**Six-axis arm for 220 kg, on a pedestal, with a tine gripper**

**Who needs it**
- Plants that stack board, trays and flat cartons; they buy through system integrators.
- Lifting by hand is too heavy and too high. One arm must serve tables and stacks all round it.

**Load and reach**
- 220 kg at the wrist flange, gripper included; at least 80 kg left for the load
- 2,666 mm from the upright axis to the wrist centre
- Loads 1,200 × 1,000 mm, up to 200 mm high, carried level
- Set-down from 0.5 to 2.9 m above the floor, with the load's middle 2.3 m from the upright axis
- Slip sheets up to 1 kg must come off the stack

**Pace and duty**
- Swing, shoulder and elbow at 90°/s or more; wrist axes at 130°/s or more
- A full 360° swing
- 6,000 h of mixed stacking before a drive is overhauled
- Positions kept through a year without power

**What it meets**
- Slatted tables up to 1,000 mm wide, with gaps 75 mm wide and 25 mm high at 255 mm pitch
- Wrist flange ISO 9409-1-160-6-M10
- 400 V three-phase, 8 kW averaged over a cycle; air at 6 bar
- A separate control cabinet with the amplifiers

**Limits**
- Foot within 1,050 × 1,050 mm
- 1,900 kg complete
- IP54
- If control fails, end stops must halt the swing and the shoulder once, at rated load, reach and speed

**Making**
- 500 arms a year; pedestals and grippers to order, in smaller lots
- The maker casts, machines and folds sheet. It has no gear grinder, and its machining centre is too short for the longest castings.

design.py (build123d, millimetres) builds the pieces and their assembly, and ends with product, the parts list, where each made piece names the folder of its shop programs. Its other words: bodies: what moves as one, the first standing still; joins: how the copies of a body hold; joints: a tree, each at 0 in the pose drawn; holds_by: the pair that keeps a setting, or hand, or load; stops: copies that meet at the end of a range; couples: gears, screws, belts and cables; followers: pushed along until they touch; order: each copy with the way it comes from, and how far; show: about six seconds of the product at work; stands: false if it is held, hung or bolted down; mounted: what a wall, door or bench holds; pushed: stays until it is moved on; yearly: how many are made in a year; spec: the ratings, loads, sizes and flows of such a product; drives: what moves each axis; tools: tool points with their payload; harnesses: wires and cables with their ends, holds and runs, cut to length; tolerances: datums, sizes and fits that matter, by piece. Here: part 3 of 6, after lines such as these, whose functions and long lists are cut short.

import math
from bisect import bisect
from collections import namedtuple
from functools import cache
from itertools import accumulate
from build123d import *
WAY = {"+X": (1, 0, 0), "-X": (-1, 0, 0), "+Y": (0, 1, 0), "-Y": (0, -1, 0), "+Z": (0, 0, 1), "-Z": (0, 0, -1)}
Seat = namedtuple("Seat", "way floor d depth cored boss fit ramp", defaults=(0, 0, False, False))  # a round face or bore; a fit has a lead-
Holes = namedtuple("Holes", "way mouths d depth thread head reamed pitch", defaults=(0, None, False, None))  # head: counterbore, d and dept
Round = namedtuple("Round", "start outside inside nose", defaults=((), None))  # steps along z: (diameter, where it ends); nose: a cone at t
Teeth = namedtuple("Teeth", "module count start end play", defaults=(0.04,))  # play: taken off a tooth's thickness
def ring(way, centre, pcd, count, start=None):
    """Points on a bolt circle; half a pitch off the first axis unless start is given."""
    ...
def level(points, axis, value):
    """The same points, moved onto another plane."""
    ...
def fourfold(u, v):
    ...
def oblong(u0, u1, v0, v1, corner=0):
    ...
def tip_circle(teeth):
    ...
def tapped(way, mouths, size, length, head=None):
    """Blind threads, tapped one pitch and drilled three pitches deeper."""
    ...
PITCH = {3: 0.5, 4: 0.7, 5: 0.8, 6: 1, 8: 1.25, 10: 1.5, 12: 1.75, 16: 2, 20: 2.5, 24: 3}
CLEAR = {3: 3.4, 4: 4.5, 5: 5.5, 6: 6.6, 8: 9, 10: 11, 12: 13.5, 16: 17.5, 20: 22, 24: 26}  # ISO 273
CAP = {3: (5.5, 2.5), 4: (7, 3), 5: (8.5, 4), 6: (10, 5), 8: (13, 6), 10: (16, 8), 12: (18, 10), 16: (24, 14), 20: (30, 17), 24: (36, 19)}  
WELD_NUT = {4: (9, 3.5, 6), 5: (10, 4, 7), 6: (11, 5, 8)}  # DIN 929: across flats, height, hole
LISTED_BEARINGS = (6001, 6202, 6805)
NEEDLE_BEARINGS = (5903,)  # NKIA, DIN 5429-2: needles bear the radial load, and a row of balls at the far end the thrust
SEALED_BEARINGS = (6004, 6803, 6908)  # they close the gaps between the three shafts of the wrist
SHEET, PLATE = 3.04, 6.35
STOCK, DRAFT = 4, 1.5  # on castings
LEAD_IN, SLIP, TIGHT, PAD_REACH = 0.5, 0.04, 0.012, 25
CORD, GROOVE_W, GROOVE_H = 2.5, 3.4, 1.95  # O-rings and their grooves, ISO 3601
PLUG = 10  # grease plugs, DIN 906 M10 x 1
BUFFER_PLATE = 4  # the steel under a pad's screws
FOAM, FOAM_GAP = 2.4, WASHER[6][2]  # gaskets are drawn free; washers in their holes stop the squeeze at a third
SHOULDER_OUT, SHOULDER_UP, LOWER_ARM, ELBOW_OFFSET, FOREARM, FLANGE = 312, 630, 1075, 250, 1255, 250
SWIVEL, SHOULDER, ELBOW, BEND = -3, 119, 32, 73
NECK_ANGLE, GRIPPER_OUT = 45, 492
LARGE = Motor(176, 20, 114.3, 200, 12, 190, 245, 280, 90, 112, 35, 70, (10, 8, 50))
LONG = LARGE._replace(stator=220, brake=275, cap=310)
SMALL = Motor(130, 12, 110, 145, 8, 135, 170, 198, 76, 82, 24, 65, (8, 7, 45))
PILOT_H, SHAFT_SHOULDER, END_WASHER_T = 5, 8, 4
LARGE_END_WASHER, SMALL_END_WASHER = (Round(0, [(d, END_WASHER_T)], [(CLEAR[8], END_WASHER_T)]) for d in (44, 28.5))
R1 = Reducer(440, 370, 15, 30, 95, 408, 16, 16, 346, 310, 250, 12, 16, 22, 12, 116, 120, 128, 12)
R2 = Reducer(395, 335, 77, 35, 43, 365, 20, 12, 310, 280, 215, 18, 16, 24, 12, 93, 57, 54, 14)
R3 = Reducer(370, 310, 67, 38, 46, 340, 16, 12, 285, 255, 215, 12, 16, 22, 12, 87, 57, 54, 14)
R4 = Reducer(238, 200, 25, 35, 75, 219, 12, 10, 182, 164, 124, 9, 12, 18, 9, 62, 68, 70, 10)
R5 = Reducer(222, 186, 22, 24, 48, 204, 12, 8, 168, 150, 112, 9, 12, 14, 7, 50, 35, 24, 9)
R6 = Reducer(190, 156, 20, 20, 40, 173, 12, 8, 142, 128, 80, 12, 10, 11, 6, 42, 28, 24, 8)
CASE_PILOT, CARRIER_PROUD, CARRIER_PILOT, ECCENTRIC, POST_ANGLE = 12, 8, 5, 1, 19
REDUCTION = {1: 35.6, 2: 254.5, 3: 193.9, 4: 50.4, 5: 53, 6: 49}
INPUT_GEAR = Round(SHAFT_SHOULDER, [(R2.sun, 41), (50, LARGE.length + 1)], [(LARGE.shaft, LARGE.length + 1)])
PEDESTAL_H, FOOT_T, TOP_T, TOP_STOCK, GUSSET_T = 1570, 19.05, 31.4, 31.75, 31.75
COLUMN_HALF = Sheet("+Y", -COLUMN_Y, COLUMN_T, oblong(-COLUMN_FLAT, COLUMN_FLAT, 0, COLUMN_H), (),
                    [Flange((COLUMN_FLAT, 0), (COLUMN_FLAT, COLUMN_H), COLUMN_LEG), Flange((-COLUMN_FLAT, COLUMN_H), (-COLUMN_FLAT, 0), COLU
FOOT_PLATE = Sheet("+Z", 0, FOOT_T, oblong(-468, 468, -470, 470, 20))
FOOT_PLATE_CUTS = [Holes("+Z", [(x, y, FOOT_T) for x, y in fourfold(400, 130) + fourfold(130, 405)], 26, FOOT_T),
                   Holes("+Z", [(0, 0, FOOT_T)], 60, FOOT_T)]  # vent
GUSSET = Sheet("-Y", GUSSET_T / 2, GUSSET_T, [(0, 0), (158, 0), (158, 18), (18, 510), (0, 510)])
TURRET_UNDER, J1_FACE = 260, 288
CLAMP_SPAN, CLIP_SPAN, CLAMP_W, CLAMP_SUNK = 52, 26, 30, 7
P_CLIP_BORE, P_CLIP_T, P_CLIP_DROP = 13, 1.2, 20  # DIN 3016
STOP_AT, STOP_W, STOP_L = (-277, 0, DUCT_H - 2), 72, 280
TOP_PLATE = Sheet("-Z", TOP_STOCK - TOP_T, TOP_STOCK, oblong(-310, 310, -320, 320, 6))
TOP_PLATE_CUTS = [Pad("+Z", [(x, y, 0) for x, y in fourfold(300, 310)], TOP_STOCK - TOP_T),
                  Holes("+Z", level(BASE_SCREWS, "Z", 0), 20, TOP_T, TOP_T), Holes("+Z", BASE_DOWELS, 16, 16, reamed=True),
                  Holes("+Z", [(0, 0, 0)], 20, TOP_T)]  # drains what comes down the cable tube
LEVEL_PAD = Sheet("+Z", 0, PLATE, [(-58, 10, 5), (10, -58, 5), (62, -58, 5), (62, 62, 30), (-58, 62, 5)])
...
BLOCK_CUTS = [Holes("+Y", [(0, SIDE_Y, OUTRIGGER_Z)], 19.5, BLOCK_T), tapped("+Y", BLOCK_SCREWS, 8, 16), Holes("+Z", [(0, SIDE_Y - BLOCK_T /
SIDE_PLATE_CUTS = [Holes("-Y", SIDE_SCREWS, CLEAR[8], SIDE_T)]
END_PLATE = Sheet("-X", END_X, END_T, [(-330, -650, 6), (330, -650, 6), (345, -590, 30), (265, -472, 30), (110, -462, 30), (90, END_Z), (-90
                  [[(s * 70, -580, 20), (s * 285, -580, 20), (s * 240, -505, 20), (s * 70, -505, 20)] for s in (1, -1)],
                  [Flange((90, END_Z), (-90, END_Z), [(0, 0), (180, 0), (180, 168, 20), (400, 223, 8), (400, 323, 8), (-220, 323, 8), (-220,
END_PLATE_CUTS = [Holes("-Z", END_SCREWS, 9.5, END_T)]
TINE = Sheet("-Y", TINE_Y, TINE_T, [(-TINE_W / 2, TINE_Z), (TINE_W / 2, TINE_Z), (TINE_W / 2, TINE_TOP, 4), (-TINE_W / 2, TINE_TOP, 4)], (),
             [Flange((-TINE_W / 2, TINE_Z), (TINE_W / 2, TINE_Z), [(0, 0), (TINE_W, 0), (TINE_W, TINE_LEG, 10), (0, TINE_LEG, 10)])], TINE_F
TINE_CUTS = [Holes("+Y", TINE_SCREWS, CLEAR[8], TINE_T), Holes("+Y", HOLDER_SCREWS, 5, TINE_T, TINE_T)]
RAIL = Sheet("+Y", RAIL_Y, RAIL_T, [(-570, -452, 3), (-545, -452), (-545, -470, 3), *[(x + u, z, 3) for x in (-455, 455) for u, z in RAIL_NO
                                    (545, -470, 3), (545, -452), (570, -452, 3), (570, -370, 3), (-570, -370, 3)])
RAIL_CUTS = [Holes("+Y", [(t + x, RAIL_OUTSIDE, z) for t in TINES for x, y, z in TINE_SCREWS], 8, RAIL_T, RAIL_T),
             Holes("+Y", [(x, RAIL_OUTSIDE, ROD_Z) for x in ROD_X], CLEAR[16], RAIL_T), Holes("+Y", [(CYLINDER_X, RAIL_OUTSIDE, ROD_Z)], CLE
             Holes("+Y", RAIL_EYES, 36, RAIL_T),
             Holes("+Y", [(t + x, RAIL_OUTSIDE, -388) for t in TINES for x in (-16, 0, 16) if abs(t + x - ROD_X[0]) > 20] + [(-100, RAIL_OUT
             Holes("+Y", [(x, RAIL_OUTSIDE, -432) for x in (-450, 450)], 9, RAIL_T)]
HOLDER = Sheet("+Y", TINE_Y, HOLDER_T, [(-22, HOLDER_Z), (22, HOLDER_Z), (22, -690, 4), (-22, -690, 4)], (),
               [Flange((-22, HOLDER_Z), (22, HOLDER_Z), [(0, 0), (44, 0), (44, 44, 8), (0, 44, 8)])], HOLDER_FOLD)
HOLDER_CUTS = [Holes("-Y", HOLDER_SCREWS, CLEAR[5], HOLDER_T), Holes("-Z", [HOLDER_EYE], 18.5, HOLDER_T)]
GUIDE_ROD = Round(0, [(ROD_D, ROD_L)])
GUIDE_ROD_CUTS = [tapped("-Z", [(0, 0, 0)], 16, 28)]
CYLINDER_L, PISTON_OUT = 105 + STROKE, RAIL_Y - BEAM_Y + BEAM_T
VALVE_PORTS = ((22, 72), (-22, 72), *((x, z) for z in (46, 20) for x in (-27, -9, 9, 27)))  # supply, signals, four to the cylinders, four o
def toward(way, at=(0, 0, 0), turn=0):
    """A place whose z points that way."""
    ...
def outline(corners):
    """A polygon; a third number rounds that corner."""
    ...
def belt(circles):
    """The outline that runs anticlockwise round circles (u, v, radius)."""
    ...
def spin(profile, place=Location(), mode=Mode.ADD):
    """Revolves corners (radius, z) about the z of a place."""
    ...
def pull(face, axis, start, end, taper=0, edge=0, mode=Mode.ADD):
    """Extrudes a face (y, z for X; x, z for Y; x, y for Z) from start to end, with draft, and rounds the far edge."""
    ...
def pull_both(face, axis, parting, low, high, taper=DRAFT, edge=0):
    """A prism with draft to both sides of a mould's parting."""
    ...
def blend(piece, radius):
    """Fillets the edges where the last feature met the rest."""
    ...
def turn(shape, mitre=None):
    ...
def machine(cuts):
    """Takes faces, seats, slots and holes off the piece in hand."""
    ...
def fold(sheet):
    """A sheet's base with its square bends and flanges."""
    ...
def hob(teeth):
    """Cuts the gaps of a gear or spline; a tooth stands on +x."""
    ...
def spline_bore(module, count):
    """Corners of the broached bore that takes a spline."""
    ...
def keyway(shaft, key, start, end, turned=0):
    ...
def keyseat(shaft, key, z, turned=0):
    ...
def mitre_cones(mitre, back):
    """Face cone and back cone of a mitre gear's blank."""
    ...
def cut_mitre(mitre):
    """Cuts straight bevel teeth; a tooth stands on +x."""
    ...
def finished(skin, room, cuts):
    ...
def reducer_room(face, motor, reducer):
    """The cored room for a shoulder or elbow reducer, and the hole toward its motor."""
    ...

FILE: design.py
@cache
def elbow_housing_skin():
    back = GEARBOX_BACK - STOCK
    with BuildPart() as skin:
        pull(outline(GEARBOX), "X", back, GEARBOX_BACK + 21, DRAFT, 3)
        pull(belt([(y, z, r + GEARBOX_WALL) for y, z, r in GEARBOX_ROOM]), "X", back, GEARBOX_SHOULDER, DRAFT, 12)
        blend(skin, 3)
        with BuildPart() as nose:
            pull(belt([(y, z, r + GEARBOX_WALL) for y, z, r in GEARBOX_ROOM]), "X", back, GEARBOX_SHOULDER, DRAFT, 12)
            spin([(0, back), (105, back), (101, GEARBOX_FRONT + STOCK), (0, GEARBOX_FRONT + STOCK)], toward("+X", axis_at(0), -90))
            blend(nose, 8)
        with BuildPart() as disc:
            spin(ELBOW_DISC, toward("+Y", turn=180))
            pull(outline(ELBOW_NECK), "X", 120, GEARBOX_FRONT - 2, DRAFT, 4)
            blend(disc, 7)
        pull(outline(ELBOW_SHOULDER), "X", ELBOW_BACK, GEARBOX_FRONT, DRAFT, 4)
        for z, start, end in ELBOW_WEBS:
            pull(Pos(0, z) * (outline(ELBOW_WEB) - outline(ELBOW_THROAT)), "Y", start, end)
        pull(outline(ELBOW_RIB), "X", ELBOW_BACK, GEARBOX_FRONT - 1, DRAFT)
        for striker in J3_STRIKERS:
            pull(outline(striker), "Y", *J3_STRIKER_Y)
        for angle in RIM_PADS:
            pull(Rot(0, 0, angle) * outline(RIM_PAD), "Y", J3_FACE[1] + 1, -122, edge=2)
        for x, y, z in GEARBOX_BOSSES:  # each runs back to the flange as a rib
            pull(outline(oblong(y - 13, y + 13, z - 22, z + (x - back) * math.tan(math.radians(DRAFT)) - 0.2, 6)), "X", back, x + 12, DRAFT)
    return skin.part


@cache
def elbow_housing_room():
    back, floor = GEARBOX_BACK - STOCK, GEARBOX_FLOOR - STOCK
    with BuildPart() as room:
        pull(belt(GEARBOX_ROOM), "X", back, GEARBOX_SHOULDER - 18, 1, 5)
        spin([(0, back), (90, back), (89, floor, 3), (34, floor), (34, GEARBOX_FRONT + STOCK), (0, GEARBOX_FRONT + STOCK)], toward("+X", axis_at(0)))
        reducer_room(J3_FACE, J3_MOTOR, R3)
        for top, depth in ELBOW_POCKET:
            pull(outline(oblong(194, 250, 86, top, 10)), "Y", -160, depth, edge=4)
    return room.part


@cache
def make_elbow_housing():
    return finished(elbow_housing_skin(), elbow_housing_room(), ELBOW_CUTS)


@cache
def forearm_tube_skin():
    with BuildPart() as skin:
        spin([(0, FOREARM_SKIN[0][1]), *FOREARM_SKIN, (0, FOREARM_SKIN[-1][1])])
        for z in FOREARM_PADS:
            pull(outline(oblong(-FOREARM_PAD[0] / 2, FOREARM_PAD[0] / 2, z - FOREARM_PAD[1] / 2, z + FOREARM_PAD[1] / 2, 8)), "Y", 70, FOREARM_PAD_TOP, 3, 3)
            blend(skin, 6)
        pull_both(outline(FOREARM_EAR), "Y", 0, -11, 11)
    return skin.part


@cache
def forearm_tube_room():
    with BuildPart() as room:
        spin([(0, FOREARM_ROOM[0][1]), *FOREARM_ROOM, (0, FOREARM_ROOM[-1][1])])
    return room.part


@cache
def make_forearm_tube():
    return finished(forearm_tube_skin(), forearm_tube_room(), FOREARM_CUTS)


@cache
def wrist_body_skin():
    with BuildPart() as skin:
        spin(WRIST_NECK, toward("+X"))
        spin(WRIST_BARREL, toward("+Y"))
        blend(skin, 5)
        pull_both(outline(WRIST_RIB), "Z", 0, -13, 13, DRAFT)
    return skin.part


@cache
def wrist_body_room():
    with BuildPart() as room:
        spin(WRIST_ROOM, toward("+X"))
        spin(BARREL_ROOM, toward("+Y"))
    return room.part


@cache
def make_wrist_body():
    return finished(wrist_body_skin(), wrist_body_room(), WRIST_CUTS)


def drafted(low, high):
    """A slab between two faces that lean in from the parting at z = 0."""
    return outline([(low, 0), (low + 2.5, 100), (high - 2.5, 100), (high, 0), (high - 2.5, -100), (low + 2.5, -100)])


@cache
def tilt_housing_skin():
    with BuildPart() as skin:
        pull(belt(CHEEK), "Y", CHEEK_INSIDE - 1, COVER_FACE + 2 * STOCK)
        pull(drafted(CHEEK_INSIDE, COVER_FACE + STOCK), "X", -100, 200, mode=Mode.INTERSECT)
        spin(TILT_BELL, toward("+X"))
        spin(TILT_BOSS, toward("+Y", (SECOND_APEX, 0, 0)))
        x0, x1, h = TILT_PAD
        with BuildPart():
            pull(outline([(x0, 0), (x0 + 2, -h, 8), (x1 - 2, -h, 8), (x1, 0), (x1 - 2, h, 8), (x0 + 2, h, 8)]), "Y", -20, FAR_CHEEK_FACE - 2 * STOCK)
            pull(drafted(-200, -34), "X", -100, 200, mode=Mode.INTERSECT)
        pull(drafted(FAR_CHEEK_FACE - STOCK, 200), "X", -100, 200, mode=Mode.INTERSECT)
    return skin.part


@cache
def tilt_housing_room():
    with BuildPart() as room:
        spin(TILT_ROOM, toward("+X"))
        spin(oblong(0, 27.5, -10, COVER_FACE + STOCK + 1), toward("+Y", (SECOND_APEX, 0, 0)))
    return room.part


@cache
def make_tilt_housing():
    return finished(tilt_housing_skin(), tilt_housing_room(), TILT_CUTS)

@cache
def tilt_cheek_skin():
    with BuildPart() as skin:
        pull(belt(FAR_CHEEK), "Y", FAR_CHEEK_FACE + STOCK, FAR_CHEEK_OUTSIDE, 3, 6)
    return skin.part


@cache
def make_tilt_cheek():
    return finished(tilt_cheek_skin(), None, FAR_CHEEK_CUTS)


@cache
def gear_cover_skin():
    with BuildPart() as skin:
        pull(belt(CHEEK), "Y", COVER_FACE - STOCK, COVER_TOP, 2, 4)
    return skin.part


@cache
def make_gear_cover():
    return finished(gear_cover_skin(), None, GEAR_COVER_CUTS)


# ================================================================ sheet and plate
def from_sheet(sheet, cuts=()):
    with BuildPart() as piece:
        fold(sheet)
        machine(cuts)
    return piece.part


@cache
def make_foot_plate():
    return from_sheet(FOOT_PLATE, FOOT_PLATE_CUTS)


@cache
def make_column_half():
    return from_sheet(COLUMN_HALF)


@cache
def make_top_plate():
    return from_sheet(TOP_PLATE, TOP_PLATE_CUTS)


@cache
def make_gusset():
    return from_sheet(GUSSET)


@cache
def make_level_pad():
    return from_sheet(LEVEL_PAD, LEVEL_PAD_CUTS)


@cache
def make_side_cover():
    return from_sheet(SIDE_COVER, SIDE_COVER_CUTS)


@cache
def make_cover_gasket():
    return from_sheet(COVER_GASKET, COVER_GASKET_CUTS)


@cache
def make_box_gasket():
    return from_sheet(BOX_GASKET, BOX_GASKET_CUTS)


@cache
def make_base_gasket():
    return from_sheet(BASE_GASKET)


@cache
def make_j1_stop_strap():
    return from_sheet(STOP_STRAP, STOP_STRAP_CUTS)


@cache
def make_connector_box():
    return from_sheet(CONNECTOR_BOX, CONNECTOR_BOX_CUTS)


@cache
def make_box_side():
    return from_sheet(BOX_SIDE, BOX_SIDE_CUTS)


@cache
def make_box_lid():
    return from_sheet(BOX_LID, BOX_LID_CUTS)


@cache
def make_lid_gasket():
    return from_sheet(LID_GASKET, LID_GASKET_CUTS)


@cache
def make_duct_seal():
    return from_sheet(DUCT_SEAL, DUCT_SEAL_CUTS)


@cache
def make_connector_plate():
    return from_sheet(CONNECTOR_PLATE, CONNECTOR_PLATE_CUTS)


@cache
def make_hood():
    return from_sheet(HOOD)


@cache
def make_motor_guard():
    return from_sheet(MOTOR_GUARD, MOTOR_GUARD_CUTS)


@cache
def make_clamp_post():
    return from_sheet(CLAMP_POST, CLAMP_POST_CUTS)


@cache
def make_conduit_bracket():
    return from_sheet(CONDUIT_BRACKET, CONDUIT_BRACKET_CUTS)


@cache
def make_motor_plate():
    return from_sheet(MOTOR_PLATE, MOTOR_PLATE_CUTS)


@cache
def make_elbow_bracket():
    return from_sheet(ELBOW_BRACKET, ELBOW_BRACKET_CUTS)


@cache
def make_bridge():
    return from_sheet(BRIDGE, BRIDGE_CUTS)


@cache
def make_beam():
    return from_sheet(BEAM, BEAM_CUTS)


@cache
def make_deck():
    return from_sheet(DECK, DECK_CUTS)


@cache
def make_deck_stop():
    return from_sheet(DECK_STOP, DECK_STOP_CUTS)


@cache
def make_side_plate():
    return from_sheet(SIDE_PLATE, SIDE_PLATE_CUTS)


@cache
def make_end_plate():
    return from_sheet(END_PLATE, END_PLATE_CUTS)


@cache
def make_rail():
    return from_sheet(RAIL, RAIL_CUTS)


@cache
def make_tine():
    return from_sheet(TINE, TINE_CUTS)


@cache
def make_holder():
    return from_sheet(HOLDER, HOLDER_CUTS)


@cache
def make_turret_cover():
    return from_sheet(TURRET_COVER, TURRET_COVER_CUTS)


@cache
def make_zero_plate():
    return from_sheet(ZERO_PLATE, ZERO_PLATE_CUTS)


@cache
def make_name_plate():
    return from_sheet(NAME_PLATE)


@cache
def make_hub_cover():
    with BuildPart() as cover:
        with BuildSketch():
            Circle(HUB_COVER_D / 2)
        extrude(amount=SHEET)
        machine(HUB_COVER_CUTS)
    return cover.part


@cache
def make_cartridge_shim():
    with BuildPart() as shim:
        with BuildSketch():
            Circle(CARTRIDGE_D / 2)
        extrude(amount=SHIM_T)
        machine(CARTRIDGE_SHIM_CUTS)
    return shim.part


@cache
def make_battery_board():
    with BuildPart() as board:
        with BuildSketch():
            Rectangle(*BOARD_SIZE)
            with Locations(*BOARD_HOLES):
                Circle(1.6, mode=Mode.SUBTRACT)
        extrude(amount=BOARD_T)
    return board.part


# ================================================================ milled and sawn pieces
@cache
def make_j1_stop_block():
    with BuildPart() as block:
        pull(outline(STOP_BLOCK), "Z", STOP_AT[2], STOP_TOP)
        machine(STOP_BLOCK_CUTS)
    return block.part


@cache
def make_j1_stop_slider():
    with BuildPart() as slider:
        pull(outline(STOP_SLIDER), "X", -SLIDER_W / 2, SLIDER_W / 2)
        machine(STOP_SLIDER_CUTS)
    return slider.part


@cache
def make_j1_stop_end():
    with BuildPart() as block:
        pull(outline(STOP_END), "Y", STOP_L / 2, STOP_L / 2 + STOP_END_L)
        pull(outline(STOP_END_NOSE), "Y", STOP_L / 2, STOP_L / 2 - STOP_NOSE)
        machine(STOP_END_CUTS)
    return block.part


@cache
def make_j3_stop_block():
    with BuildPart() as block:
        pull(outline(J3_STOP), "Y", J3_STOP_AT[1], J3_STOP_AT[1] + J3_STOP_H)
        machine(J3_STOP_CUTS)
    return block.part


@cache
def make_side_block():
    with BuildPart() as block:
        pull(outline(BLOCK), "Y", SIDE_Y - BLOCK_T, SIDE_Y)
        machine(BLOCK_CUTS)
    return block.part


@cache
def make_gripper_neck():
    with BuildPart() as neck:
        with BuildSketch(Plane.YZ.offset(ADAPTER.outside[-1][1])):
            Circle(NECK_D / 2)
            Circle(NECK_D / 2 - NECK_WALL, mode=Mode.SUBTRACT)
        extrude(amount=NECK_END)
        split(bisect_by=Plane((NECK_END, 0, 0), z_dir=Vector(1, 0, 0).rotate(Axis.Y, NECK_ANGLE)), keep=Keep.BOTTOM)
    return neck.part


@cache
def make_guide_rod():
    with BuildPart() as rod:
        turn(GUIDE_ROD)
        machine(GUIDE_ROD_CUTS)
    return rod.part


@cache
def make_outrigger_rod():
    with BuildPart() as rod:
        Cylinder(OUTRIGGER_D / 2, 2 * SIDE_Y)
    return rod.part


@cache
def make_pointer():
    with BuildPart() as rod:
        spin(oblong(0, POINTER_D / 2, 0, POINTER_L))
    return rod.part


# ================================================================ turned pieces, shafts and gears
def from_bar(shape, cuts=()):
    with BuildPart() as piece:
        turn(shape)
        machine(cuts)
    return piece.part


@cache
def make_cable_tube():
    return from_bar(CABLE_TUBE, CABLE_TUBE_CUTS)


@cache
def make_tool_flange():
    return from_bar(TOOL_FLANGE, TOOL_FLANGE_CUTS)


@cache
def make_gripper_adapter():
    return from_bar(ADAPTER, ADAPTER_CUTS)


@cache
def make_bearing_cartridge():
    return from_bar(CARTRIDGE, CARTRIDGE_CUTS)


@cache
def make_large_end_washer():
    return from_bar(LARGE_END_WASHER)


@cache
def make_small_end_washer():
    return from_bar(SMALL_END_WASHER)


@cache
def make_adapter_bush():
    return from_bar(ADAPTER_BUSH)


@cache
def make_pinion_spacer():
    return from_bar(PINION_SPACER)


@cache
def make_seal_ring():
    return from_bar(SEAL_RING)


@cache
def make_j1_stop_dog():
    return from_bar(STOP_DOG)


@cache
def make_j1_wheel():
    with BuildPart() as wheel:
        turn(J1_WHEEL_BLANK)
        machine(J1_WHEEL_CUTS)
        hob(J1_WHEEL)
    return wheel.part


def keyed_gear(shape, teeth, key, turns=(0,)):
    with BuildPart() as gear:
        turn(shape)
        hob(teeth)
        for turned in turns:
            keyway(shape.inside[0][0], key, shape.start, shape.outside[-1][1], turned)
    return gear.part


def splined_hub(shape, spline, teeth=None, mitre=None):
    with BuildPart() as hub:
        turn(shape, mitre)
        if teeth:
            hob(teeth)
        if mitre:
            cut_mitre(mitre)
        pull(outline(spline_bore(*spline)), "Z", 0, shape.outside[-1][1], mode=Mode.SUBTRACT)
    return hub.part


def toothed_shaft(shape, teeth, mitre=None):
    with BuildPart() as shaft:
        turn(shape, mitre)
        for row in teeth:
            hob(row)
        if mitre:
            cut_mitre(mitre)
    return shaft.part


@cache
def make_j1_pinion():
    return keyed_gear(J1_PINION_BLANK, J1_PINION, LARGE.key)


@cache
def make_j4_pinion():
    return keyed_gear(PINION_BLANK[4], PINION[4], SMALL.key)


@cache
def make_j4_wheel():
    return splined_hub(WHEEL_BLANK[4], SPLINE[4], WHEEL[4])


@cache
def make_j4_shaft():
    return toothed_shaft(SHAFT[4], SHAFT_SPLINES[4])


@cache
def make_j5_pinion():
    return keyed_gear(PINION_BLANK[5], PINION[5], SMALL.key)


@cache
def make_j5_wheel():
    return splined_hub(WHEEL_BLANK[5], SPLINE[5], WHEEL[5])


@cache
def make_j5_shaft():
    return toothed_shaft(SHAFT[5], SHAFT_SPLINES[5])


@cache
def make_j6_pinion():
    return keyed_gear(PINION_BLANK[6], PINION[6], SMALL.key)


@cache
def make_j6_wheel():
    return splined_hub(WHEEL_BLANK[6], SPLINE[6], WHEEL[6])


@cache
def make_j6_shaft():
    return toothed_shaft(SHAFT[6], SHAFT_SPLINES[6])


@cache
def make_j5_sleeve():
    return splined_hub(SLEEVE[5], SPLINE[5])


@cache
def make_j5_bevel_pinion():
    with BuildPart() as pinion:
        add(toothed_shaft(J5_BEVEL_PINION, [BEVEL_SPLINES[5]], LARGE_MITRE))
        with BuildSketch(Plane((TAB_FLOOR, 0, sum(TAB_SLOT) / 2), (0, 0, 1), (1, 0, 0))):
            SlotOverall(TAB_SLOT[1] - TAB_SLOT[0], TAB_W + 0.2)
        extrude(amount=4, mode=Mode.SUBTRACT)
    return pinion.part


@cache
def make_j5_bevel_wheel():
    return splined_hub(J5_BEVEL_WHEEL, INPUT_SPLINE[5], mitre=LARGE_MITRE)


@cache
def make_j6_sleeve():
    return splined_hub(SLEEVE[6], SPLINE[6])


@cache
def make_j6_bevel_pinion():
    return toothed_shaft(J6_BEVEL_PINION, [BEVEL_SPLINES[6]], SMALL_MITRE)


@cache
def make_j6_bevel_wheel():
    return splined_hub(J6_BEVEL_WHEEL, SPLINE[6], mitre=SMALL_MITRE)


@cache
def make_transfer_gear():
    return keyed_gear(TRANSFER_BLANK, TRANSFER, CROSS_KEY, CROSS_KEY_TURNS)


@cache
def make_idler_gear():
    return toothed_shaft(IDLER_BLANK, [TRANSFER])


@cache
def make_cross_shaft():
    with BuildPart() as shaft:
        turn(CROSS_SHAFT, SMALL_MITRE)
        cut_mitre(SMALL_MITRE)
        for turned in CROSS_KEY_TURNS:
            keyseat(TRANSFER_BLANK.inside[0][0], CROSS_KEY, CROSS_KEY_AT, turned)
    return shaft.part


# ================================================================ bought: standard parts
@cache
def make_cap_screw(size, length):
    """ISO 4762."""
    head, key = CAP[size]
    with BuildPart() as screw:
        spin([(0, -length), (size / 2 - 0.5, -length), (size / 2, 0.5 - length), (size / 2, 0), (head / 2, 0), (head / 2, 0.9 * size), (0.44 * head, size), (0, size)])
        with BuildSketch(Plane.XY.offset(size)):
            RegularPolygon(key / 2, 6, major_radius=False)
        extrude(amount=-0.55 * size, mode=Mode.SUBTRACT)
    return screw.part


@cache
def make_set_screw(size, length):
    """ISO 4026, and DIN 906 plugs."""
    with BuildPart() as screw:
        spin([(0, -length), (size / 2 - 0.6, -length), (size / 2, 0.6 - length), (size / 2, 0), (0, 0)])
        with BuildSketch():
            RegularPolygon(size / 4, 6, major_radius=False)
        extrude(amount=-0.4 * size, mode=Mode.SUBTRACT)
    return screw.part

@cache
def make_dowel(d, length):
    """ISO 2338."""
    with BuildPart() as pin:
        spin([(0, 0), (0.4 * d, 0), (d / 2, d / 10), (d / 2, length - d / 10), (0.4 * d, length), (0, length)])
    return pin.part


@cache
def make_diamond_pin(d, length):
    """A pressed shank, and a head that slips in and locates along y only."""
    shank, head = (d + TIGHT) / 2, (d - SLIP) / 2
    with BuildPart() as pin:
        spin([(0, 0), (0.4 * d, 0), (shank, d / 10), (shank, length / 2 - 0.5), (head, length / 2 - 0.5), (head, length - d / 10), (0.4 * d, length), (0, length)])
        for s in (1, -1):
            pull(outline([(s * 0.08 * d, d / 2), (s * 0.38 * d, 0), (s * 0.08 * d, -d / 2), (s * d, -d / 2), (s * d, d / 2)][::s]), "Z", length / 2 - 0.5, length, mode=Mode.SUBTRACT)
    return pin.part


@cache
def make_ring(bore, outside, width):
    """Washers, shims and spacers."""
    with BuildPart() as washer:
        spin(oblong(bore / 2, outside / 2, 0, width))
    return washer.part


@cache
def make_key(width, height, length):
    """DIN 6885 A."""
    with BuildPart() as key:
        with BuildSketch():
            SlotOverall(length, width)
        extrude(amount=height)
    return key.part


@cache
def make_circlip():
    """DIN 471, 17 x 1."""
    with BuildPart() as clip:
        with BuildSketch():
            Circle(9.9)
            Circle(8.1, mode=Mode.SUBTRACT)
            with Locations((10, 0)):
                Rectangle(8, 2, mode=Mode.SUBTRACT)
        extrude(amount=1)
    return clip.part


@cache
def make_lock_nut():
    """DIN 981, KM 8."""
    with BuildPart() as nut:
        spin([(20, 0), (23.4, 0), (29, 3), (29, 9), (20, 9)])
        with PolarLocations(29, 4):
            Box(5, 6, 20, mode=Mode.SUBTRACT)
    return nut.part


@cache
def make_tab_washer():
    with BuildPart() as washer:
        spin([(20.05, 0), (23.6, 0), (26.5, 1.5), (26.5, 1.5 + TAB_T), (23.6, TAB_T), (20.05, TAB_T)])
        pull(outline(oblong(TAB_FLOOR + 0.3, 21, -TAB_W / 2, TAB_W / 2)), "Z", 0, TAB_T)
        pull(outline([(26, 1.3), (26.6 + TAB_T, 2.2), (26.6 + TAB_T, 7), (26.6, 7), (26.6, 2.8), (26, 2.4)]), "Y", -2.5, 2.5)
    return washer.part


@cache
def make_nut(size, across, height, hole=0):
    """A panel nut; with the hole that its collar centres in, a DIN 929 weld nut."""
    with BuildPart() as nut:
        with BuildSketch():
            RegularPolygon(across / 2, 6, major_radius=False)
        extrude(amount=height)
        if hole:
            spin(oblong(0, hole / 2 - 0.1, -0.7, 0))
        Hole(size / 2)
    return nut.part


def race(bore, outside):
    return bore + 0.32 * (outside - bore)


@cache
def make_inner_ring(bore, outside, width):
    return make_ring(bore, race(bore, outside), width)


@cache
def make_outer_ring(bore, outside, width):
    r0, r1 = race(bore, outside) / 2 + 0.3, outside / 2
    with BuildPart() as outer:
        spin([(r0, 0), (r1 - 0.3, 0), (r1, 0.3), (r1, width - 0.3), (r1 - 0.3, width), (r0, width)])
    return outer.part


@cache
def make_o_ring(bore):
    with BuildPart() as seal:
        Torus((bore + CORD) / 2, CORD / 2)
    return seal.part


@cache
def make_lip_seal(bore, outside, width):
    """DIN 3760 A."""
    r0, r1 = bore / 2, outside / 2
    with BuildPart() as seal:
        spin([(r1, 0), (r1, width), (r0 + 1, width), (r0, 0.3 * width), (r0 + 1, 0.1 * width), (r0 + 2.5, 0.1 * width), (r0 + 2.5, width - 2), (r1 - 2, width - 2), (r1 - 2, 0)])
    return seal.part


@cache
def make_seal_track():
    return from_bar(SEAL_TRACK)


@cache
def make_eyebolt():
    """DIN 580, M24."""
    with BuildPart() as bolt:
        spin([(0, -36), (12, -36), (12, 0), (24, 0), (24, 7), (13, 17), (0, 17)])
        with Locations((0, 0, 49)):
            Torus(35, 10, rotation=(90, 0, 0))
    return bolt.part


@cache
def make_buffer(pad):
    with BuildPart() as buffer:
        pull(outline(oblong(-pad.along / 2, pad.along / 2, -pad.across / 2, pad.across / 2, 4)), "Z", 0, pad.t, edge=2)
        if pad.holes:
            machine([Holes("+Z", [(u, v, pad.t) for u, v in pad.holes], CLEAR[pad.screw], pad.t, head=(CAP[pad.screw][0] + 1, pad.t - BUFFER_PLATE))])
    return buffer.part


@cache
def make_guide_bush():
    with BuildPart() as bush:
        turn(Round(-30, [(32.04, 0), (40, 4)], [(ROD_D + 0.2, 4)]))
    return bush.part


@cache
def make_clamp_half(span, height, length, bore):
    """Half of a DIN 3015 clamp; the conduit runs along x, over z = height."""
    r, w = bore / 2, CLAMP_W / 2
    with BuildPart() as half:
        with BuildSketch():
            RectangleRounded(CLAMP_W, length, 6)
        extrude(amount=height)
        machine([Holes("-Z", ring("Z", (0, 0, 0), span, 2), CLEAR[6], height, head=(11, CLAMP_SUNK))])
        spin([(0, -w), (r + 1.5, -w), (r, 4 - w), (r, w - 4), (r + 1.5, w), (0, w)], toward("+X", (0, 0, height), 90), Mode.SUBTRACT)
    return half.part


@cache
def make_grommet(bore):
    with BuildPart() as grommet:
        turn(Round(-RAIL_T, [(36, 0), (42, 4)], [(bore, 4)]))
    return grommet.part


@cache
def make_edge_bush():
    r = CABLE_TUBE.inside[0][0] / 2 + SLIP
    with BuildPart() as bush:
        spin([(r - 3, -12), (r - 0.5, -12), (r, -11), (r, 0), (r + 5, 0), (r + 5, 6, 1), (r - 3, 6, 6)])
    return bush.part


@cache
def make_foam_tape(size):
    with BuildPart() as tape:
        Box(*size)
    return tape.part


@cache
def make_p_clip():
    r = P_CLIP_BORE / 2
    with BuildPart() as clip:
        pull(outline(oblong(-10, 10, -9, P_CLIP_DROP, 2)), "Z", 0, P_CLIP_T)
        Hole(CLEAR[8] / 2)
        spin(oblong(r, r + P_CLIP_T, -9.5, 9.5), toward("+X", (0, P_CLIP_DROP, r + 1.2 * P_CLIP_T)))
    return clip.part


# ================================================================ bought: servo motors (z = 0 on the flange, shaft along +z, sockets toward +x)
def motor_outline(motor, inset=0):
    a, c = motor.square / 2 - inset, (motor.pcd / 2 - CAP[motor.screw][0] / 2 - 3 - inset) * math.sqrt(2)
    return outline([(sx * p, sy * q, 5) for sx, sy in ((1, 1), (-1, 1), (-1, -1), (1, -1)) for p, q in ((a, c - a), (c - a, a))[::sx * sy]])


def motor_sockets(motor):
    """Mouth and way out of the power and the encoder socket."""
    if motor is not SMALL:
        return [((motor.square / 2 + 16, 0, 25 - motor.stator), "+X"), ((motor.cap_d / 2 + 18, 0, -(motor.brake + motor.cap) / 2 - 2), "+X")]
    return [((motor.square / 2 + 15, y, 22 - motor.brake), "+Z") for y in (-14, 14)]


@cache
def make_stator(motor):
    with BuildPart() as stator:
        with BuildSketch():
            RectangleRounded(motor.square, motor.square, 12)
            with PolarLocations(motor.pcd / 2, 4, 45):
                Circle(CLEAR[motor.screw] / 2, mode=Mode.SUBTRACT)
        extrude(amount=-motor.flange)
        pull(motor_outline(motor), "Z", -motor.flange, -motor.stator)
        with BuildSketch(Plane.XY.offset(-motor.flange - 8)):
            with PolarLocations(motor.square / 2, 4):
                with GridLocations(0, motor.square / 13, 1, 4):
                    Rectangle(8, 5)
        extrude(amount=motor.flange + 52 - motor.stator, mode=Mode.SUBTRACT)
        turn(Round(-1, [(motor.pilot - SLIP, PILOT_H)]))
        spin(oblong(motor_ring(motor) / 2, motor_ring(motor) / 2 + GROOVE_W, -GROOVE_H, 0), mode=Mode.SUBTRACT)
        spin([(0, -motor.stator), (motor.rotor / 2 + 0.8, -motor.stator), (motor.rotor / 2 + 0.8, -motor.flange), (motor.shaft / 2 + 2.55, -motor.flange), (motor.shaft / 2 + 2.55, PILOT_H), (0, PILOT_H)], mode=Mode.SUBTRACT)
        if motor is not SMALL:
            socket(*motor_sockets(motor)[0], 40 if motor is LONG else 28, 18)
    return stator.part


def motor_ring(motor):
    return round(motor.pilot + 5)


def socket(mouth, way, d, length):
    spin([(0, -length), (d / 2 + 2, -length), (d / 2 + 2, -10), (d / 2, -10), (d / 2, 0), (0, 0)], toward(way, mouth))


@cache
def make_brake(motor):
    with BuildPart() as brake:
        pull(motor_outline(motor), "Z", -motor.stator, -motor.brake, edge=3)
        if motor is not SMALL:
            with BuildSketch(Plane.XY.offset(-motor.brake)):
                with PolarLocations(65, 20):
                    Rectangle(32, 8)
            extrude(amount=8, mode=Mode.SUBTRACT)
        else:
            with Locations((motor.square / 2 + 12, 0, 13 - motor.brake)):
                Box(28, 52, 18)
        spin(oblong(0, motor.shaft / 2 + 0.05, -motor.brake, -motor.stator), mode=Mode.SUBTRACT)
    return brake.part


@cache
def make_encoder(motor):
    r = motor.cap_d / 2
    with BuildPart() as encoder:
        spin([(0, -motor.brake), (r, -motor.brake), (r - 2, -motor.cap, 6), (0, -motor.cap)])
        if motor is not SMALL:
            socket(*motor_sockets(motor)[1], 20, 26)
        spin(oblong(0, r - 12, 10 - motor.cap, -motor.brake), mode=Mode.SUBTRACT)
    return encoder.part


def motor_key_at(motor):
    return (SHAFT_SHOULDER + motor.length) / 2


@cache
def make_rotor(motor):
    with BuildPart() as rotor:
        turn(Round(-motor.brake - 12, [(40, -motor.brake - 1), (motor.shaft, 1 - motor.stator), (motor.rotor, -motor.flange - 1), (motor.shaft + 5, SHAFT_SHOULDER), (motor.shaft - SLIP / 2, motor.length)]))
        keyseat(motor.shaft, motor.key, motor_key_at(motor))
        machine([tapped("+Z", [(0, 0, motor.length)], 8, 20)])
    return rotor.part


# ================================================================ bought: cycloidal reducers (z = 0 under the case's flange, output toward +z)
def disc_room(r):
    """Where the discs lie, between the main bearings."""
    return r.race - r.back, r.face - CARRIER_PROUD - r.seal - r.race


def raceway(r):
    return (r.bore - r.carrier) / 6


def crank_d(r):
    return round(0.28 * r.crank)


def posts(r, play=0):
    with BuildSketch() as sketch:
        for angle in (60, 180, 300):
            SlotArc(Edge.make_circle(r.crank, start_angle=angle - POST_ANGLE, end_angle=angle + POST_ANGLE), round(0.36 * r.crank) + 2 * play)
    return sketch.sketch


def sunk(r):
    return 0 if r is R1 else r.case_screw + 1


@cache
def make_case(r):
    (low, high), top, s, pins = disc_room(r), r.face - CARRIER_PROUD, (r.spigot - SLIP) / 2, (r.bore + r.carrier) / 4
    groove = [(s, -8), (r.spigot / 2 - GROOVE_H, -8), (r.spigot / 2 - GROOVE_H, GROOVE_W - 8), (s, GROOVE_W - 8)]
    nose = [(r.spigot / 2, r.thick), (r.spigot / 2, top - 1), (r.spigot / 2 - 1, top)] if top > r.thick else []
    with BuildPart() as case:
        spin([(r.bore / 2, -r.back), (s - 2, -r.back), (s - 2, -CASE_PILOT - 1), (s, 1 - CASE_PILOT), *groove, (s, 0), (r.flange / 2, 0), (r.flange / 2, r.thick - 1), (r.flange / 2 - 1, r.thick),
              *nose, (r.bore / 2, top), (r.bore / 2, high), (pins, high), (pins, low), (r.bore / 2, low)])
        machine([Holes("+Z", ring("Z", (0, 0, r.thick), r.case_pcd, r.case_count), CLEAR[r.case_screw], r.thick, head=sunk(r) and (CAP[r.case_screw][0] + 0.6, sunk(r)))])
    return case.part


@cache
def make_main_bearing(r):
    inner, k = r.carrier / 2 + 0.05, raceway(r)
    with BuildPart() as bearing:
        spin([(inner, 0), (r.bore / 2, 0), (r.bore / 2, r.race), (inner - k, r.race), (inner - k, r.race / 2 + k), (inner, r.race / 2)])
    return bearing.part


def input_bearing(r, play, mode=Mode.ADD, face=0):
    """The bearing that keeps a wrist reducer's input in its carrier."""
    spin(oblong(r.hollow / 2 - 1, r.hollow / 2 + 4 - play, face + r.face - 16 + play, face + r.face - 6 - play), mode=mode)


def carrier_ring(r):
    """Inside the bolt circle; outside it where the screws come from the grease."""
    return r.carrier - 16 if r is R4 else r.out_pcd - r.out_screw - 13


def out_thread(r):
    return 2 * r.out_screw - 2 * (r is R5)


@cache
def make_carrier(r):
    (low, high), r0, r1, k, g = disc_room(r), r.hollow / 2, r.carrier / 2, raceway(r), carrier_ring(r) / 2
    with BuildPart() as carrier:
        spin([(r0, -r.back), (r1, -r.back), (r1, low - r.race / 2), (r1 - k, low - r.race / 2 + k), (r1 - k, low), (r0, low)])
        spin([(r0, high), (r1 - k, high), (r1 - k, high + r.race / 2 - k), (r1, high + r.race / 2), (r1, r.face - 6), (r1 - SLIP / 2, r.face - 6), (r1 - SLIP / 2, r.face - 1), (r1 - 1, r.face),
              (g + GROOVE_W, r.face), (g + GROOVE_W, r.face - GROOVE_H), (g, r.face - GROOVE_H), (g, r.face), (r0, r.face)])
        extrude(Pos(0, 0, low) * posts(r), high - low, (0, 0, 1))
        with BuildSketch(Plane.XY.offset(-r.back)):
            with PolarLocations(r.crank, 3):
                Circle(crank_d(r) / 2)
        extrude(amount=high + 3 + r.back, mode=Mode.SUBTRACT)
        if r is R4:
            machine([Holes("+Z", [(y, z, r.face) for x, y, z in J4_OUT_SCREWS], CLEAR[r.out_screw], r.face + r.back)])
        else:
            machine([Holes("+Z", ring("Z", (0, 0, r.face), r.out_pcd, r.out_count), r.out_screw, out_thread(r))])
        if r is R6:
            machine([Holes("+Z", level([J6_OUT_DOWEL], "Z", r.face), 8, 8)])
        if r is R1:
            machine([Seat("-Z", (0, 0, 16 - r.back), 140, 16, fit=True)])
        if r in (R4, R5, R6):
            input_bearing(r, 0, Mode.SUBTRACT)
    return carrier.part


def disc_t(r):
    low, high = disc_room(r)
    return (high - low) / 2 - 1


@cache
def make_cycloid_disc(r):
    with BuildPart() as disc:
        with BuildSketch():
            Circle((r.bore + r.carrier) / 4 - ECCENTRIC - 0.3)
            Circle(r.hollow / 2 + ECCENTRIC + 1, mode=Mode.SUBTRACT)
            add(posts(r, ECCENTRIC + 0.5), mode=Mode.SUBTRACT)
            with PolarLocations(r.crank, 3):
                Circle(crank_d(r) / 2 + 4, mode=Mode.SUBTRACT)
        extrude(amount=disc_t(r))
    return disc.part


def disc_places(r):
    low = disc_room(r)[0]
    return [Pos(ECCENTRIC, 0, low + 0.5), Pos(-ECCENTRIC, 0, low + disc_t(r) + 1.5)]


@cache
def make_crankshaft(r):
    with BuildPart() as crank:
        turn(Round(-r.back - 2 - r.planet, [(2 * r.crank - r.sun - 0.4, -r.back - 2), (crank_d(r), disc_room(r)[1] + 3)]))
        with Locations(*disc_places(r)):
            Cylinder(crank_d(r) / 2 + 4, disc_t(r), align=(Align.CENTER, Align.CENTER, Align.MIN))
    return crank.part


@cache
def make_centre_gear():
    with BuildPart() as gear:
        turn(CENTRE_GEAR)
        machine([Holes("+Z", level(J1_WHEEL_SCREWS, "Z", J1_WHEEL.start), 8, 14)])
    return gear.part


@cache
def make_input_gear():
    with BuildPart() as gear:
        turn(INPUT_GEAR)
        keyway(LARGE.shaft, LARGE.key, 0, LARGE.length + 1)
    return gear.part


@cache
def make_hollow_input():
    with BuildPart() as gear:
        turn(Round(915, [(R4.sun, J4_FACE - R4.back), (R4.hollow - 0.1, J4_FACE + R4.face - 2)], [(52.5, J4_FACE + R4.face - 2)]))
        input_bearing(R4, 0.05, face=J4_FACE)
        pull(outline(spline_bore(*SPLINE[4])), "Z", 900, J4_FACE, mode=Mode.SUBTRACT)
    return gear.part


@cache
def make_input_shaft(r, teeth, apex, front, back):
    shoulder = back + 0.5 - apex
    spline = Teeth(*teeth, shoulder - back + front, shoulder)
    with BuildPart() as shaft:
        turn(Round(spline.start, [(tip_circle(spline), shoulder), (r.sun, -r.back - 1), (r.hollow - 0.1, r.face - 2)]))
        input_bearing(r, 0.05)
        hob(spline)
        machine([tapped("-Z", [(0, 0, spline.start)], 5, 14)])
    return shaft.part


# ================================================================ bought: sockets, air parts and sensors
@cache
def make_heavy_socket(k):
    half = HEAVY_SPANS[k] / 2
    with BuildPart() as housing:
        with BuildSketch():
            RectangleRounded(44, 2 * half + 11, 4)
            with Locations(*HEAVY_SCREWS[k]):
                Circle(CLEAR[4] / 2, mode=Mode.SUBTRACT)
        extrude(amount=4)
        pull(outline(oblong(-21.5, 21.5, 5 - half, half - 5, 5)), "Z", 4, 28)
        pull(outline(oblong(-17, EARTH_BAR_X - 4, 12.5 - half, half - 12.5, 3)), "Z", 0, -INSERT_DEPTH)
        pull(outline(oblong(EARTH_BAR_X - 3, EARTH_BAR_X + 3, 12.5 - half, half - 12.5, 2)), "Z", 0, -INSERT_DEPTH)
        pull(outline(oblong(-6, 6, -5.5 - half, half + 5.5, 5)), "Z", 4, 28)
        machine([Holes("+Z", PLUG_LOCKS[k], 5, 14)])
    return housing.part


@cache
def make_heavy_plug(k):
    half = HEAVY_SPANS[k] / 2
    with BuildPart() as hood:
        pull(outline(oblong(-21.5, 21.5, 5 - half, half - 5, 5)), "Z", 28, 88, edge=4)
        socket((0, 0, PLUG_LENGTH), "+Z", 34, 25)
        pull(outline(oblong(-6, 6, -5.5 - half, half + 5.5, 5)), "Z", 28, 36)
        machine([Holes("-Z", PLUG_LOCKS[k], CLEAR[5], 8)])
    return hood.part


@cache
def make_bulkhead():
    """An M16 feed-through for an M12 plug or an 8 mm hose."""
    with BuildPart() as union:
        turn(Round(-16, [(16, 0), (15, 16)]))
        with BuildSketch():
            RegularPolygon(9.5, 6, major_radius=False)
        extrude(amount=5)
        Hole(2.5)
    return union.part


@cache
def make_tool_plug():
    with BuildPart() as boot:
        spin([(7.45, 5), (24, 5, 2), (24, 22, 8), (12, TOOL_PLUG_L - 14, 20), (10, TOOL_PLUG_L, 2), (0, TOOL_PLUG_L), (0, 16), (7.45, 16)])
    return boot.part


@cache
def make_backup_cell():
    with BuildPart() as cell:
        r, end = CELL_D / 2, CELL_L / 2
        spin([(0, -end), (r, -end, 1), (r, end - 1.5, 1), (3.5, end - 1.5), (3.5, end), (0, end)], toward("+Y", (0, 0, CELL_AXIS)))
    return cell.part


@cache
def make_cell_holder():
    w, length, h = CELL_HOLDER
    with BuildPart() as holder:
        pull(outline(oblong(-w / 2, w / 2, -length / 2, length / 2, 2)), "Z", 0, h)
        spin(oblong(0, CELL_D / 2 + SLIP, -CELL_L / 2, CELL_L / 2), toward("+Y", (0, 0, CELL_AXIS), -90), Mode.SUBTRACT)
        machine([Holes("+Z", level(CELL_HOLES, "Z", CELL_AXIS), CLEAR[3], CELL_AXIS, head=(6.5, CELL_AXIS - CELL_FLOOR))])
    return holder.part


@cache
def make_cylinder():
    """ISO 15552, bore 40; z = 0 on the front cap, the rod comes out along +z."""
    with BuildPart() as barrel:
        pull(outline(oblong(-24, 24, -24, 24, 9)), "Z", 0, -CYLINDER_L)
        for z in (0, 30 - CYLINDER_L):
            pull(outline(oblong(-27, 27, -27, 27, 5)), "Z", z, z - 30)
            socket((-42, 0, z - 15), "-X", 12, 16)
        socket((-36, 0, -CYLINDER_L / 2), "-X", 8, 13)  # of the two position sensors
        spin(oblong(0, 17.5, 0, 20))
        spin([(0, 30 - CYLINDER_L), (20, 30 - CYLINDER_L), (20, -30), (8.04, -30), (8.04, 20), (0, 20)], mode=Mode.SUBTRACT)
        machine([Holes("+Z", [(x, y, 0) for x, y in fourfold(19, 19)], 6, 16)])
    return barrel.part


@cache
def make_piston_rod():
    with BuildPart() as rod:
        turn(Round(30 - CYLINDER_L + JAW_RANGE[1], [(39.92, JAW_RANGE[0] - 30), (16, PISTON_OUT)]))
        machine([tapped("+Z", [(0, 0, PISTON_OUT)], 8, 20)])
    return rod.part


@cache
def make_footed_box(size, ports):
    """The valve block and the signal box: ports along the side that looks toward -y."""
    w, d, h = size
    with BuildPart() as box:
        pull(outline(oblong(-w / 2, w / 2, -d / 2, d / 2, 6)), "Z", 0, h, edge=3)
        with BuildSketch():
            RectangleRounded(w + 34, 30, 5)
            with GridLocations(w + 18, 0, 2, 1):
                Circle(CLEAR[6] / 2, mode=Mode.SUBTRACT)
        extrude(amount=5)
        for x, z in ports:
            socket((x, -d / 2 - 12, z), "-Y", 12, 13)
    return box.part


@cache
def make_valve_block():
    """Under each valve a plate with two pilot-operated checks locks the air in its cylinder when the supply fails."""
    with BuildPart() as block:
        add(make_footed_box(VALVES_SIZE, VALVE_PORTS))
        for x in (-16, 16):
            pull(outline(oblong(x - 11, x + 11, -44, 44, 2)), "Z", VALVES_SIZE[2], VALVES_SIZE[2] + 14)
            pull(outline(oblong(x - 9, x + 9, -38, 38, 2)), "Z", VALVES_SIZE[2], VALVES_SIZE[2] + 34, edge=1)
        spin([(0, 0), (7, 0), (7, 8), (20, 8, 2), (20, 26, 1), (17, 26), (17, 24), (0, 24)], toward("+Y", (-14, VALVES_SIZE[1] / 2, 64)))  # pressure gauge
    return block.part


@cache
def make_stem_device(shape):
    """What a nut clamps in a holder on a tine, along +z: suction stem, sensor or feeler switch."""
    with BuildPart() as device:
        turn(shape)
        with BuildSketch():
            RegularPolygon(12, 6, major_radius=False)
        extrude(amount=5)
    return device.part


@cache
def make_suction_cup():
    with BuildPart() as cup:
        spin([(4.85, -8), (8, -8), (8, 2), (16, 14), (14, 14), (2, 3), (2, 0), (4.85, 0)])
    return cup.part


BASE = Pos(0, 0, PEDESTAL_H + PLATE) * Rot(0, 0, 180)
BOX = BASE * Pos(-FOAM_GAP, 0, 0)
CELL = BOX * toward("-Z", CELL_AT)
STOP = BASE * Pos(STOP_AT[0], 0, SLOT_MID)
STOP_SIDES = [STOP, STOP * Rot(0, 0, 180)]
TURRET = BASE * Rot(0, 0, SWIVEL)
ARM = TURRET * Pos(SHOULDER_OUT, 0, SHOULDER_UP) * Rot(0, 90 - SHOULDER, 0)
FORE = ARM * Pos(0, 0, LOWER_ARM) * Rot(0, -ELBOW, 0)
WRIST = FORE * Pos(FOREARM, 0, ELBOW_OFFSET)
TILT = WRIST * Rot(0, BEND, 0)
GRIPPER = TILT * Rot(0, -NECK_ANGLE, 0) * Pos(GRIPPER_OUT, 0, 0)
FLOOR, FLIP = Location(), Rot(180, 0, 0)
SHAFTS, TOOL = FORE * toward("+X", axis_at(0)), TILT * toward("+X")
SIDES = [GRIPPER, GRIPPER * Rot(0, 0, 180)]
REDUCER_AT = {1: TURRET * toward("-Z", (0, 0, J1_FACE)), 2: TURRET * toward("-Y", J2_FACE), 3: FORE * toward("-Y", J3_FACE),
              4: FORE * toward("+X", axis_at(J4_FACE)), 5: WRIST * toward("-Y", (0, J5_FACE, 0)), 6: TILT * toward("+X", (J6_FACE, 0, 0))}
CARRIER_AT = {**REDUCER_AT, 1: BASE * toward("-Z", (0, 0, J1_FACE)), 2: ARM * toward("-Y", (0, J2_FACE[1], 0)),
              3: ARM * toward("-Y", (0, J3_FACE[1], LOWER_ARM)), 5: TILT * toward("-Y", (0, J5_FACE, 0))}
MOTOR_AT = {1: TURRET * toward("-Z", J1_MOTOR, 180), 2: TURRET * toward("-Y", J2_MOTOR, 180), 3: FORE * toward("-Y", J3_MOTOR, -90),
            **{j: FORE * toward("+X", at, 90 * (j == 4)) for j, at in WRIST_MOTORS.items()}}
ROTOR_AT = {**MOTOR_AT, 1: TURRET * toward("-Z", J1_MOTOR, 90),
            **{j: FORE * toward("+X", WRIST_MOTORS[j], a + 180 + (180 + a * WHEEL[j].count) / PINION[j].count) for j, a in MOTOR_ANGLE.items()}}
PINIONS = WRIST * toward("-X")
SMALL_FRONT = mitre_cones(SMALL_MITRE, J6_BEVEL_WHEEL.start)[0][1]
J5_INPUT, J6_INPUT = WRIST * toward("-Y", turn=180 / LARGE_MITRE.count), TILT * toward("+X", (SECOND_APEX, 0, 0), BEND)
CROSS_TURN = 180 / SMALL_MITRE.count - BEND
CROSS = [TILT * toward("+Y", (x, 0, 0), CROSS_TURN) for x in (0, SECOND_APEX)]
IDLER = TILT * toward("+Y", (GEAR_AXES[1], 0, 0), 180 / TRANSFER.count - CROSS_TURN)

# ================================================================ parts list
YELLOW, BLACK, GREY = "#e6c800 paint", "#151515 paint", "#cfcecb paint"
IRON, S235, DC01, GEAR_STEEL, ALLOY, ALUMINIUM = "ductile iron", "mild steel S235", "steel DC01", "case-hardening steel 16MnCr5", "alloy steel 42CrMo4", "aluminium 6061-T6"
MADE = {(S235, GREY): ["Foot plate", "Column half", "Gusset", "Top plate"],
        (IRON, YELLOW): ["Base", "Turret", "Lower arm", "Elbow housing", "Wrist body", "Tilt housing", "Tilt cheek"],
        ("aluminium A356", YELLOW): ["Forearm tube", "Gear cover"], (ALUMINIUM, YELLOW): ["Motor plate"], (DC01, YELLOW): ["Connector box", "Box side", "Box lid", "Hub cover", "Zero plate"],
        (DC01, BLACK): ["Side cover", "Connector plate", "Hood", "Turret cover", "Elbow bracket"], (S235, BLACK): ["Clamp post", "Motor guard", "Conduit bracket"],
        (S235, "blackened steel"): ["Level pad"], ("steel C45", "blackened steel"): ["J1 stop end", "J3 stop block", "Cable tube"],
        (ALLOY, "blackened steel"): ["J1 stop dog", "J1 stop slider", "Adapter bush"], ("foam", "black rubber"): ["Cover gasket", "Box gasket", "Base gasket", "Lid gasket", "Duct seal"],
        ("steel C45", "zinc steel"): ["J1 stop block"], ("steel C45", "steel"): ["Large end washer", "Small end washer", "Bearing cartridge", "Pinion spacer"],
        (DC01, "steel"): ["Cartridge shim"], ("bearing steel 100Cr6", "steel"): ["Seal ring"], ("aluminium 5052-H32", "aluminium"): ["Name plate"],
        # With no gear grinder, the spur gears are hobbed last from tempered bar (330 HB, flanks at 360 to 550 MPa of 800), and the hardened mitres are superfinished
        (GEAR_STEEL, "steel"): ["J5 bevel pinion", "J6 bevel pinion", "J5 bevel wheel", "J6 bevel wheel", "Cross shaft"],
        (ALLOY, "steel"): ["J1 wheel", "J1 pinion", "J4 wheel", "J5 wheel", "J6 wheel", "J4 pinion", "J5 pinion", "J6 pinion", "Transfer gear", "Idler gear",
                           "J4 shaft", "J5 shaft", "J6 shaft", "J5 sleeve", "J6 sleeve", "Tool flange"], ("FR4", "green"): ["Battery board"],
        (ALUMINIUM, "aluminium"): ["Beam", "Deck", "Rail"], (ALUMINIUM, BLACK): ["Gripper adapter", "Gripper neck", "Bridge", "Side plate", "Side block"],
        ("aluminium 5052-H32", BLACK): ["End plate", "Holder", "Deck stop"], ("stainless steel 304", "stainless steel"): ["Tine", "Outrigger rod", "Pointer", "J1 stop strap"], ("hardened shaft steel", "steel"): ["Guide rod"]}
PIECES = {name: {"folder": name.lower().replace(" ", "_"), "material": material, "finish": finish} for (material, finish), names in MADE.items() for name in names}
MOTORS = {LARGE: ("Large motor", "AC servo motor 5.9 kW 400 V 18 A, 37.5 N m at 1500 rpm, peak 110 N m, 4000 rpm at most, with 24 V brake 72 N m and absolute encoder", 27000),
          LONG: ("Shoulder motor", "AC servo motor 7.5 kW 400 V 27 A, 48 N m at 1500 rpm, peak 119 N m, 4500 rpm at most, with 24 V brake 72 N m and absolute encoder", 34000),
          SMALL: ("Wrist motor", "AC servo motor 3 kW 400 V 8 A, 14.3 N m at 2000 rpm, peak 43 N m, 4000 rpm at most, with 24 V brake 18 N m and absolute encoder", 10500)}
MOTOR_OF = {1: (LARGE, 1), 2: (LONG, 1), 3: (LARGE, 2), 4: (SMALL, 1), 5: (SMALL, 2), 6: (SMALL, 3)}  # size and copy
REDUCERS = {1: (R1, 4000, 58000), 2: (R2, 7000, 70000), 3: (R3, 4900, 56000), 4: (R4, 1600, 19000), 5: (R5, 1500, 14000), 6: (R6, 784, 9000)}  # rated N m, grams
PLACES, BODIES, JOINS = {}, {"ground": []}, []


def put(name, body, *places, bought=None, **more):
    """Enters copies of a piece on a body, and gives their names."""
    if bought:
        PIECES[name] = {"bought": bought, **more}
    known = PLACES.setdefault(name, [])
    names = [f"{name}-{len(known) + k + 1}" for k in range(len(places))]
    known += places
    BODIES.setdefault(body, []).extend(names)
    return names


def point(frame, at=(0, 0, 0)):
    return [round(c, 4) for c in (frame * Pos(*at)).position]


def direction(frame, way="+Z"):
    return [round(c, 7) for c in ((frame * Pos(*WAY.get(way, way))).position - frame.position).normalized()]


def in_moves(copies, frame, *moves):
    """A step of several straight moves, from the place outward."""
    return {"put": copies, "path": [[round(b - a, 4) for a, b in zip(point(frame), point(frame, move))] for move in moves]}


def step(copies, frame=FLOOR, way="+Z", travel=300):
    return {"put": copies, "from": direction(frame, way), "travel": travel}


def singly(many):
    """The same step, one copy at a time."""
    return [{**many, "put": [copy]} for copy in many["put"]]


def group(name, steps, frame, way, travel=500):
    return [{"group": name, "steps": steps}, step(["@" + name], frame, way, travel)]


def join(copies, other, how="press"):
    JOINS.extend([copy, other, how] for copy in copies)
    return copies


def thread(d, start, end, male=False, pitch=None, at=(0, 0)):
    return {"male": male, "d": d, "pitch": pitch or PITCH[d], "from": [*at, start], "to": [*at, end]}


def up(frame, z):
    return frame * Pos(0, 0, z)


def screws(name, size, length, body, frame, way, points, above=0):
    """The step that puts cap screws, their heads so far above the points."""
    # Grade 12.9. All but the earth and bond screws and the plugs' locking screws are set with thread lock, which also seals those that reach grease or the connector box.
    return step(put(name, body, *[up(frame * toward(way, p), above) for p in points], bought=f"ISO4762 M{size}x{length}"), frame, way, length + 5)


def dowels(d, length, body, host, frame, way, points, sunk):
    return step(join(put(f"Dowel {d}", body, *[up(frame * toward(way, p), -sunk) for p in points], bought=f"ISO2338 {d}x{length}"), host), frame, way, length + 5)


def diamond_pins(d, length, body, host, frame, way, points, sunk, turned=0):
    pins = put(f"Diamond pin {d}", body, *[up(frame * toward(way, p, turned), -sunk) for p in points], bought=f"diamond dowel pin {d} m6 x {length}, ground", material="steel")
    return step(join(pins, host), frame, way, length + 5)


def shear_pins(name, d, length, body, host, frame, way, points, sunk):
    """Two pieces are screwed together, reamed as one and pinned."""
    pins = put(name, body, *[up(frame * toward(way, p), -sunk) for p in points], bought=f"hardened dowel ISO 8734 {d} m6 x {length}", material="steel")
    return step(join(pins, host), frame, way, 90)


def buffers(name, pad, body, frame, faces, holes):
    bought = f"polyurethane pad {pad.along} x {pad.across} x {pad.t}, 92 Shore A, bonded to a steel plate"
    return [s for way, at in faces.items() for s in (step(put(name, body, frame * toward(way, at), bought=bought, material="rubber", finish="black rubber"), frame, way, 40),
                                                     screws(name + " screw", pad.screw, 2 * pad.screw, body, frame, way, holes[way], BUFFER_PLATE))]


def plugs(body, frame, way, points, above=0):
    return step(put("Grease plug", body, *[up(frame * toward(way, p), above) for p in points], bought="DIN 906 plug M10x1, sealed", finish="zinc steel", threads=[thread(PLUG, 0, -10, True, 1)]), frame, way, 15)


def washers(name, body, size, *places):
    return put(name, body, *places, bought=f"{'DIN 988 shim' if 'shim' in name else 'washer'} {size[0]} x {size[1]} x {size[2]}", material="steel")


def mesh_shim(name, body, size, place):
    return put(name, body, place, bought="shim ring {} x {} x {}, chosen in steps of 0.05".format(*size), material="steel")


def bearing(number, place, shaft, housing):
    """Both rings of a rolling bearing; shaft and housing: body and copy."""
    kind = "needle roller bearing NKIA" if number in NEEDLE_BEARINGS else "BEARING" if number in LISTED_BEARINGS else "ball bearing"
    return [join(put(f"Bearing {number} {half}", body, place, bought=f"{kind} {number}" + "-2RS" * (number in SEALED_BEARINGS), material="steel"), copy)[0]
            for half, (body, copy) in (("inner", shaft), ("outer", housing))]


def o_ring(bore, body, place):
    return put(f"O ring {round(bore)}", body, place, bought=f"ORING {bore}x{CORD}", material="rubber NBR")


def lip_seal(name, size, body, host, place):
    """Its open side, toward the grease, lies at the place."""
    return join(put(name, body, place, bought="lip seal DIN 3760 {} x {} x {}".format(*size), material="rubber NBR", finish="black rubber"), host)


def weld_nuts(size, body, host, frame, way, points, above=0):
    """Projection-welded on the bare sheet."""
    nuts = put(f"Weld nut M{size}", body, *[up(frame * toward(way, p), above) for p in points], bought=f"weld nut DIN 929 M{size}", material="mild steel S235", threads=[thread(size, -0.7, WELD_NUT[size][1])])
    return step(join(nuts, host, "weld"), frame, way, 20)


def gasket_stops(size, frame, way, points):
    return step(put(f"Gasket washer M{size}", "ground", *[frame * toward(way, p) for p in points], bought=f"ISO7089 M{size}"), frame, way, 20)


def reducer(j, case_body, carrier_body):
    """The step that lays a bought reducer on the bench, and those of its two O-rings."""
    (r, torque, grams), case, carrier = REDUCERS[j], REDUCER_AT[j], CARRIER_AT[j]
    part = lambda name, share, body, *places, **more: put(f"J{j} reducer {name}", body, *places, bought=reducer_name(j), material="steel", grams=round(share * grams), **more)
    top = r.face - CARRIER_PROUD
    holes = [] if r is R4 else [thread(r.out_screw, r.face, r.face - out_thread(r), at=p[:2]) for p in ring("Z", (0, 0, 0), r.out_pcd, r.out_count)]
    return [{"put": part("case", 0.26, case_body, case, finish=BLACK if j in (2, 3) else YELLOW)
             + part("main bearing", 0.03, case_body, up(case, -r.back), up(case, top - r.seal) * FLIP)
             + put(f"J{j} reducer seal", case_body, up(case, top - r.seal), bought=reducer_name(j), material="rubber FKM", finish="black rubber")
             + part("carrier", 0.38 if j in (1, 4) else 0.425, carrier_body, carrier, threads=holes)
             + part("disc", 0.09, carrier_body, *[carrier * at for at in disc_places(r)])
             + part("crank", 0.02 if j in (1, 4) else 0.025, carrier_body, *[carrier * Pos(*p) for p in ring("Z", (0, 0, 0), 2 * r.crank, 3, 0)])},
            step(o_ring(r.spigot - 4.5, case_body, up(case, GROOVE_W / 2 - 8)), case, "-Z", 150),
            step(o_ring(carrier_ring(r) + 1, carrier_body, up(carrier, r.face - GROOVE_H / 2)), case, "+Z", 20)]

def reducer_name(j):
    return f"cycloidal reducer {REDUCERS[j][1]} N m, ratio {REDUCTION[j]}, {REDUCERS[j][0].flange} across, with angular-contact main bearings"


def with_input(steps, copies):
    steps[0]["put"] += copies
    return steps
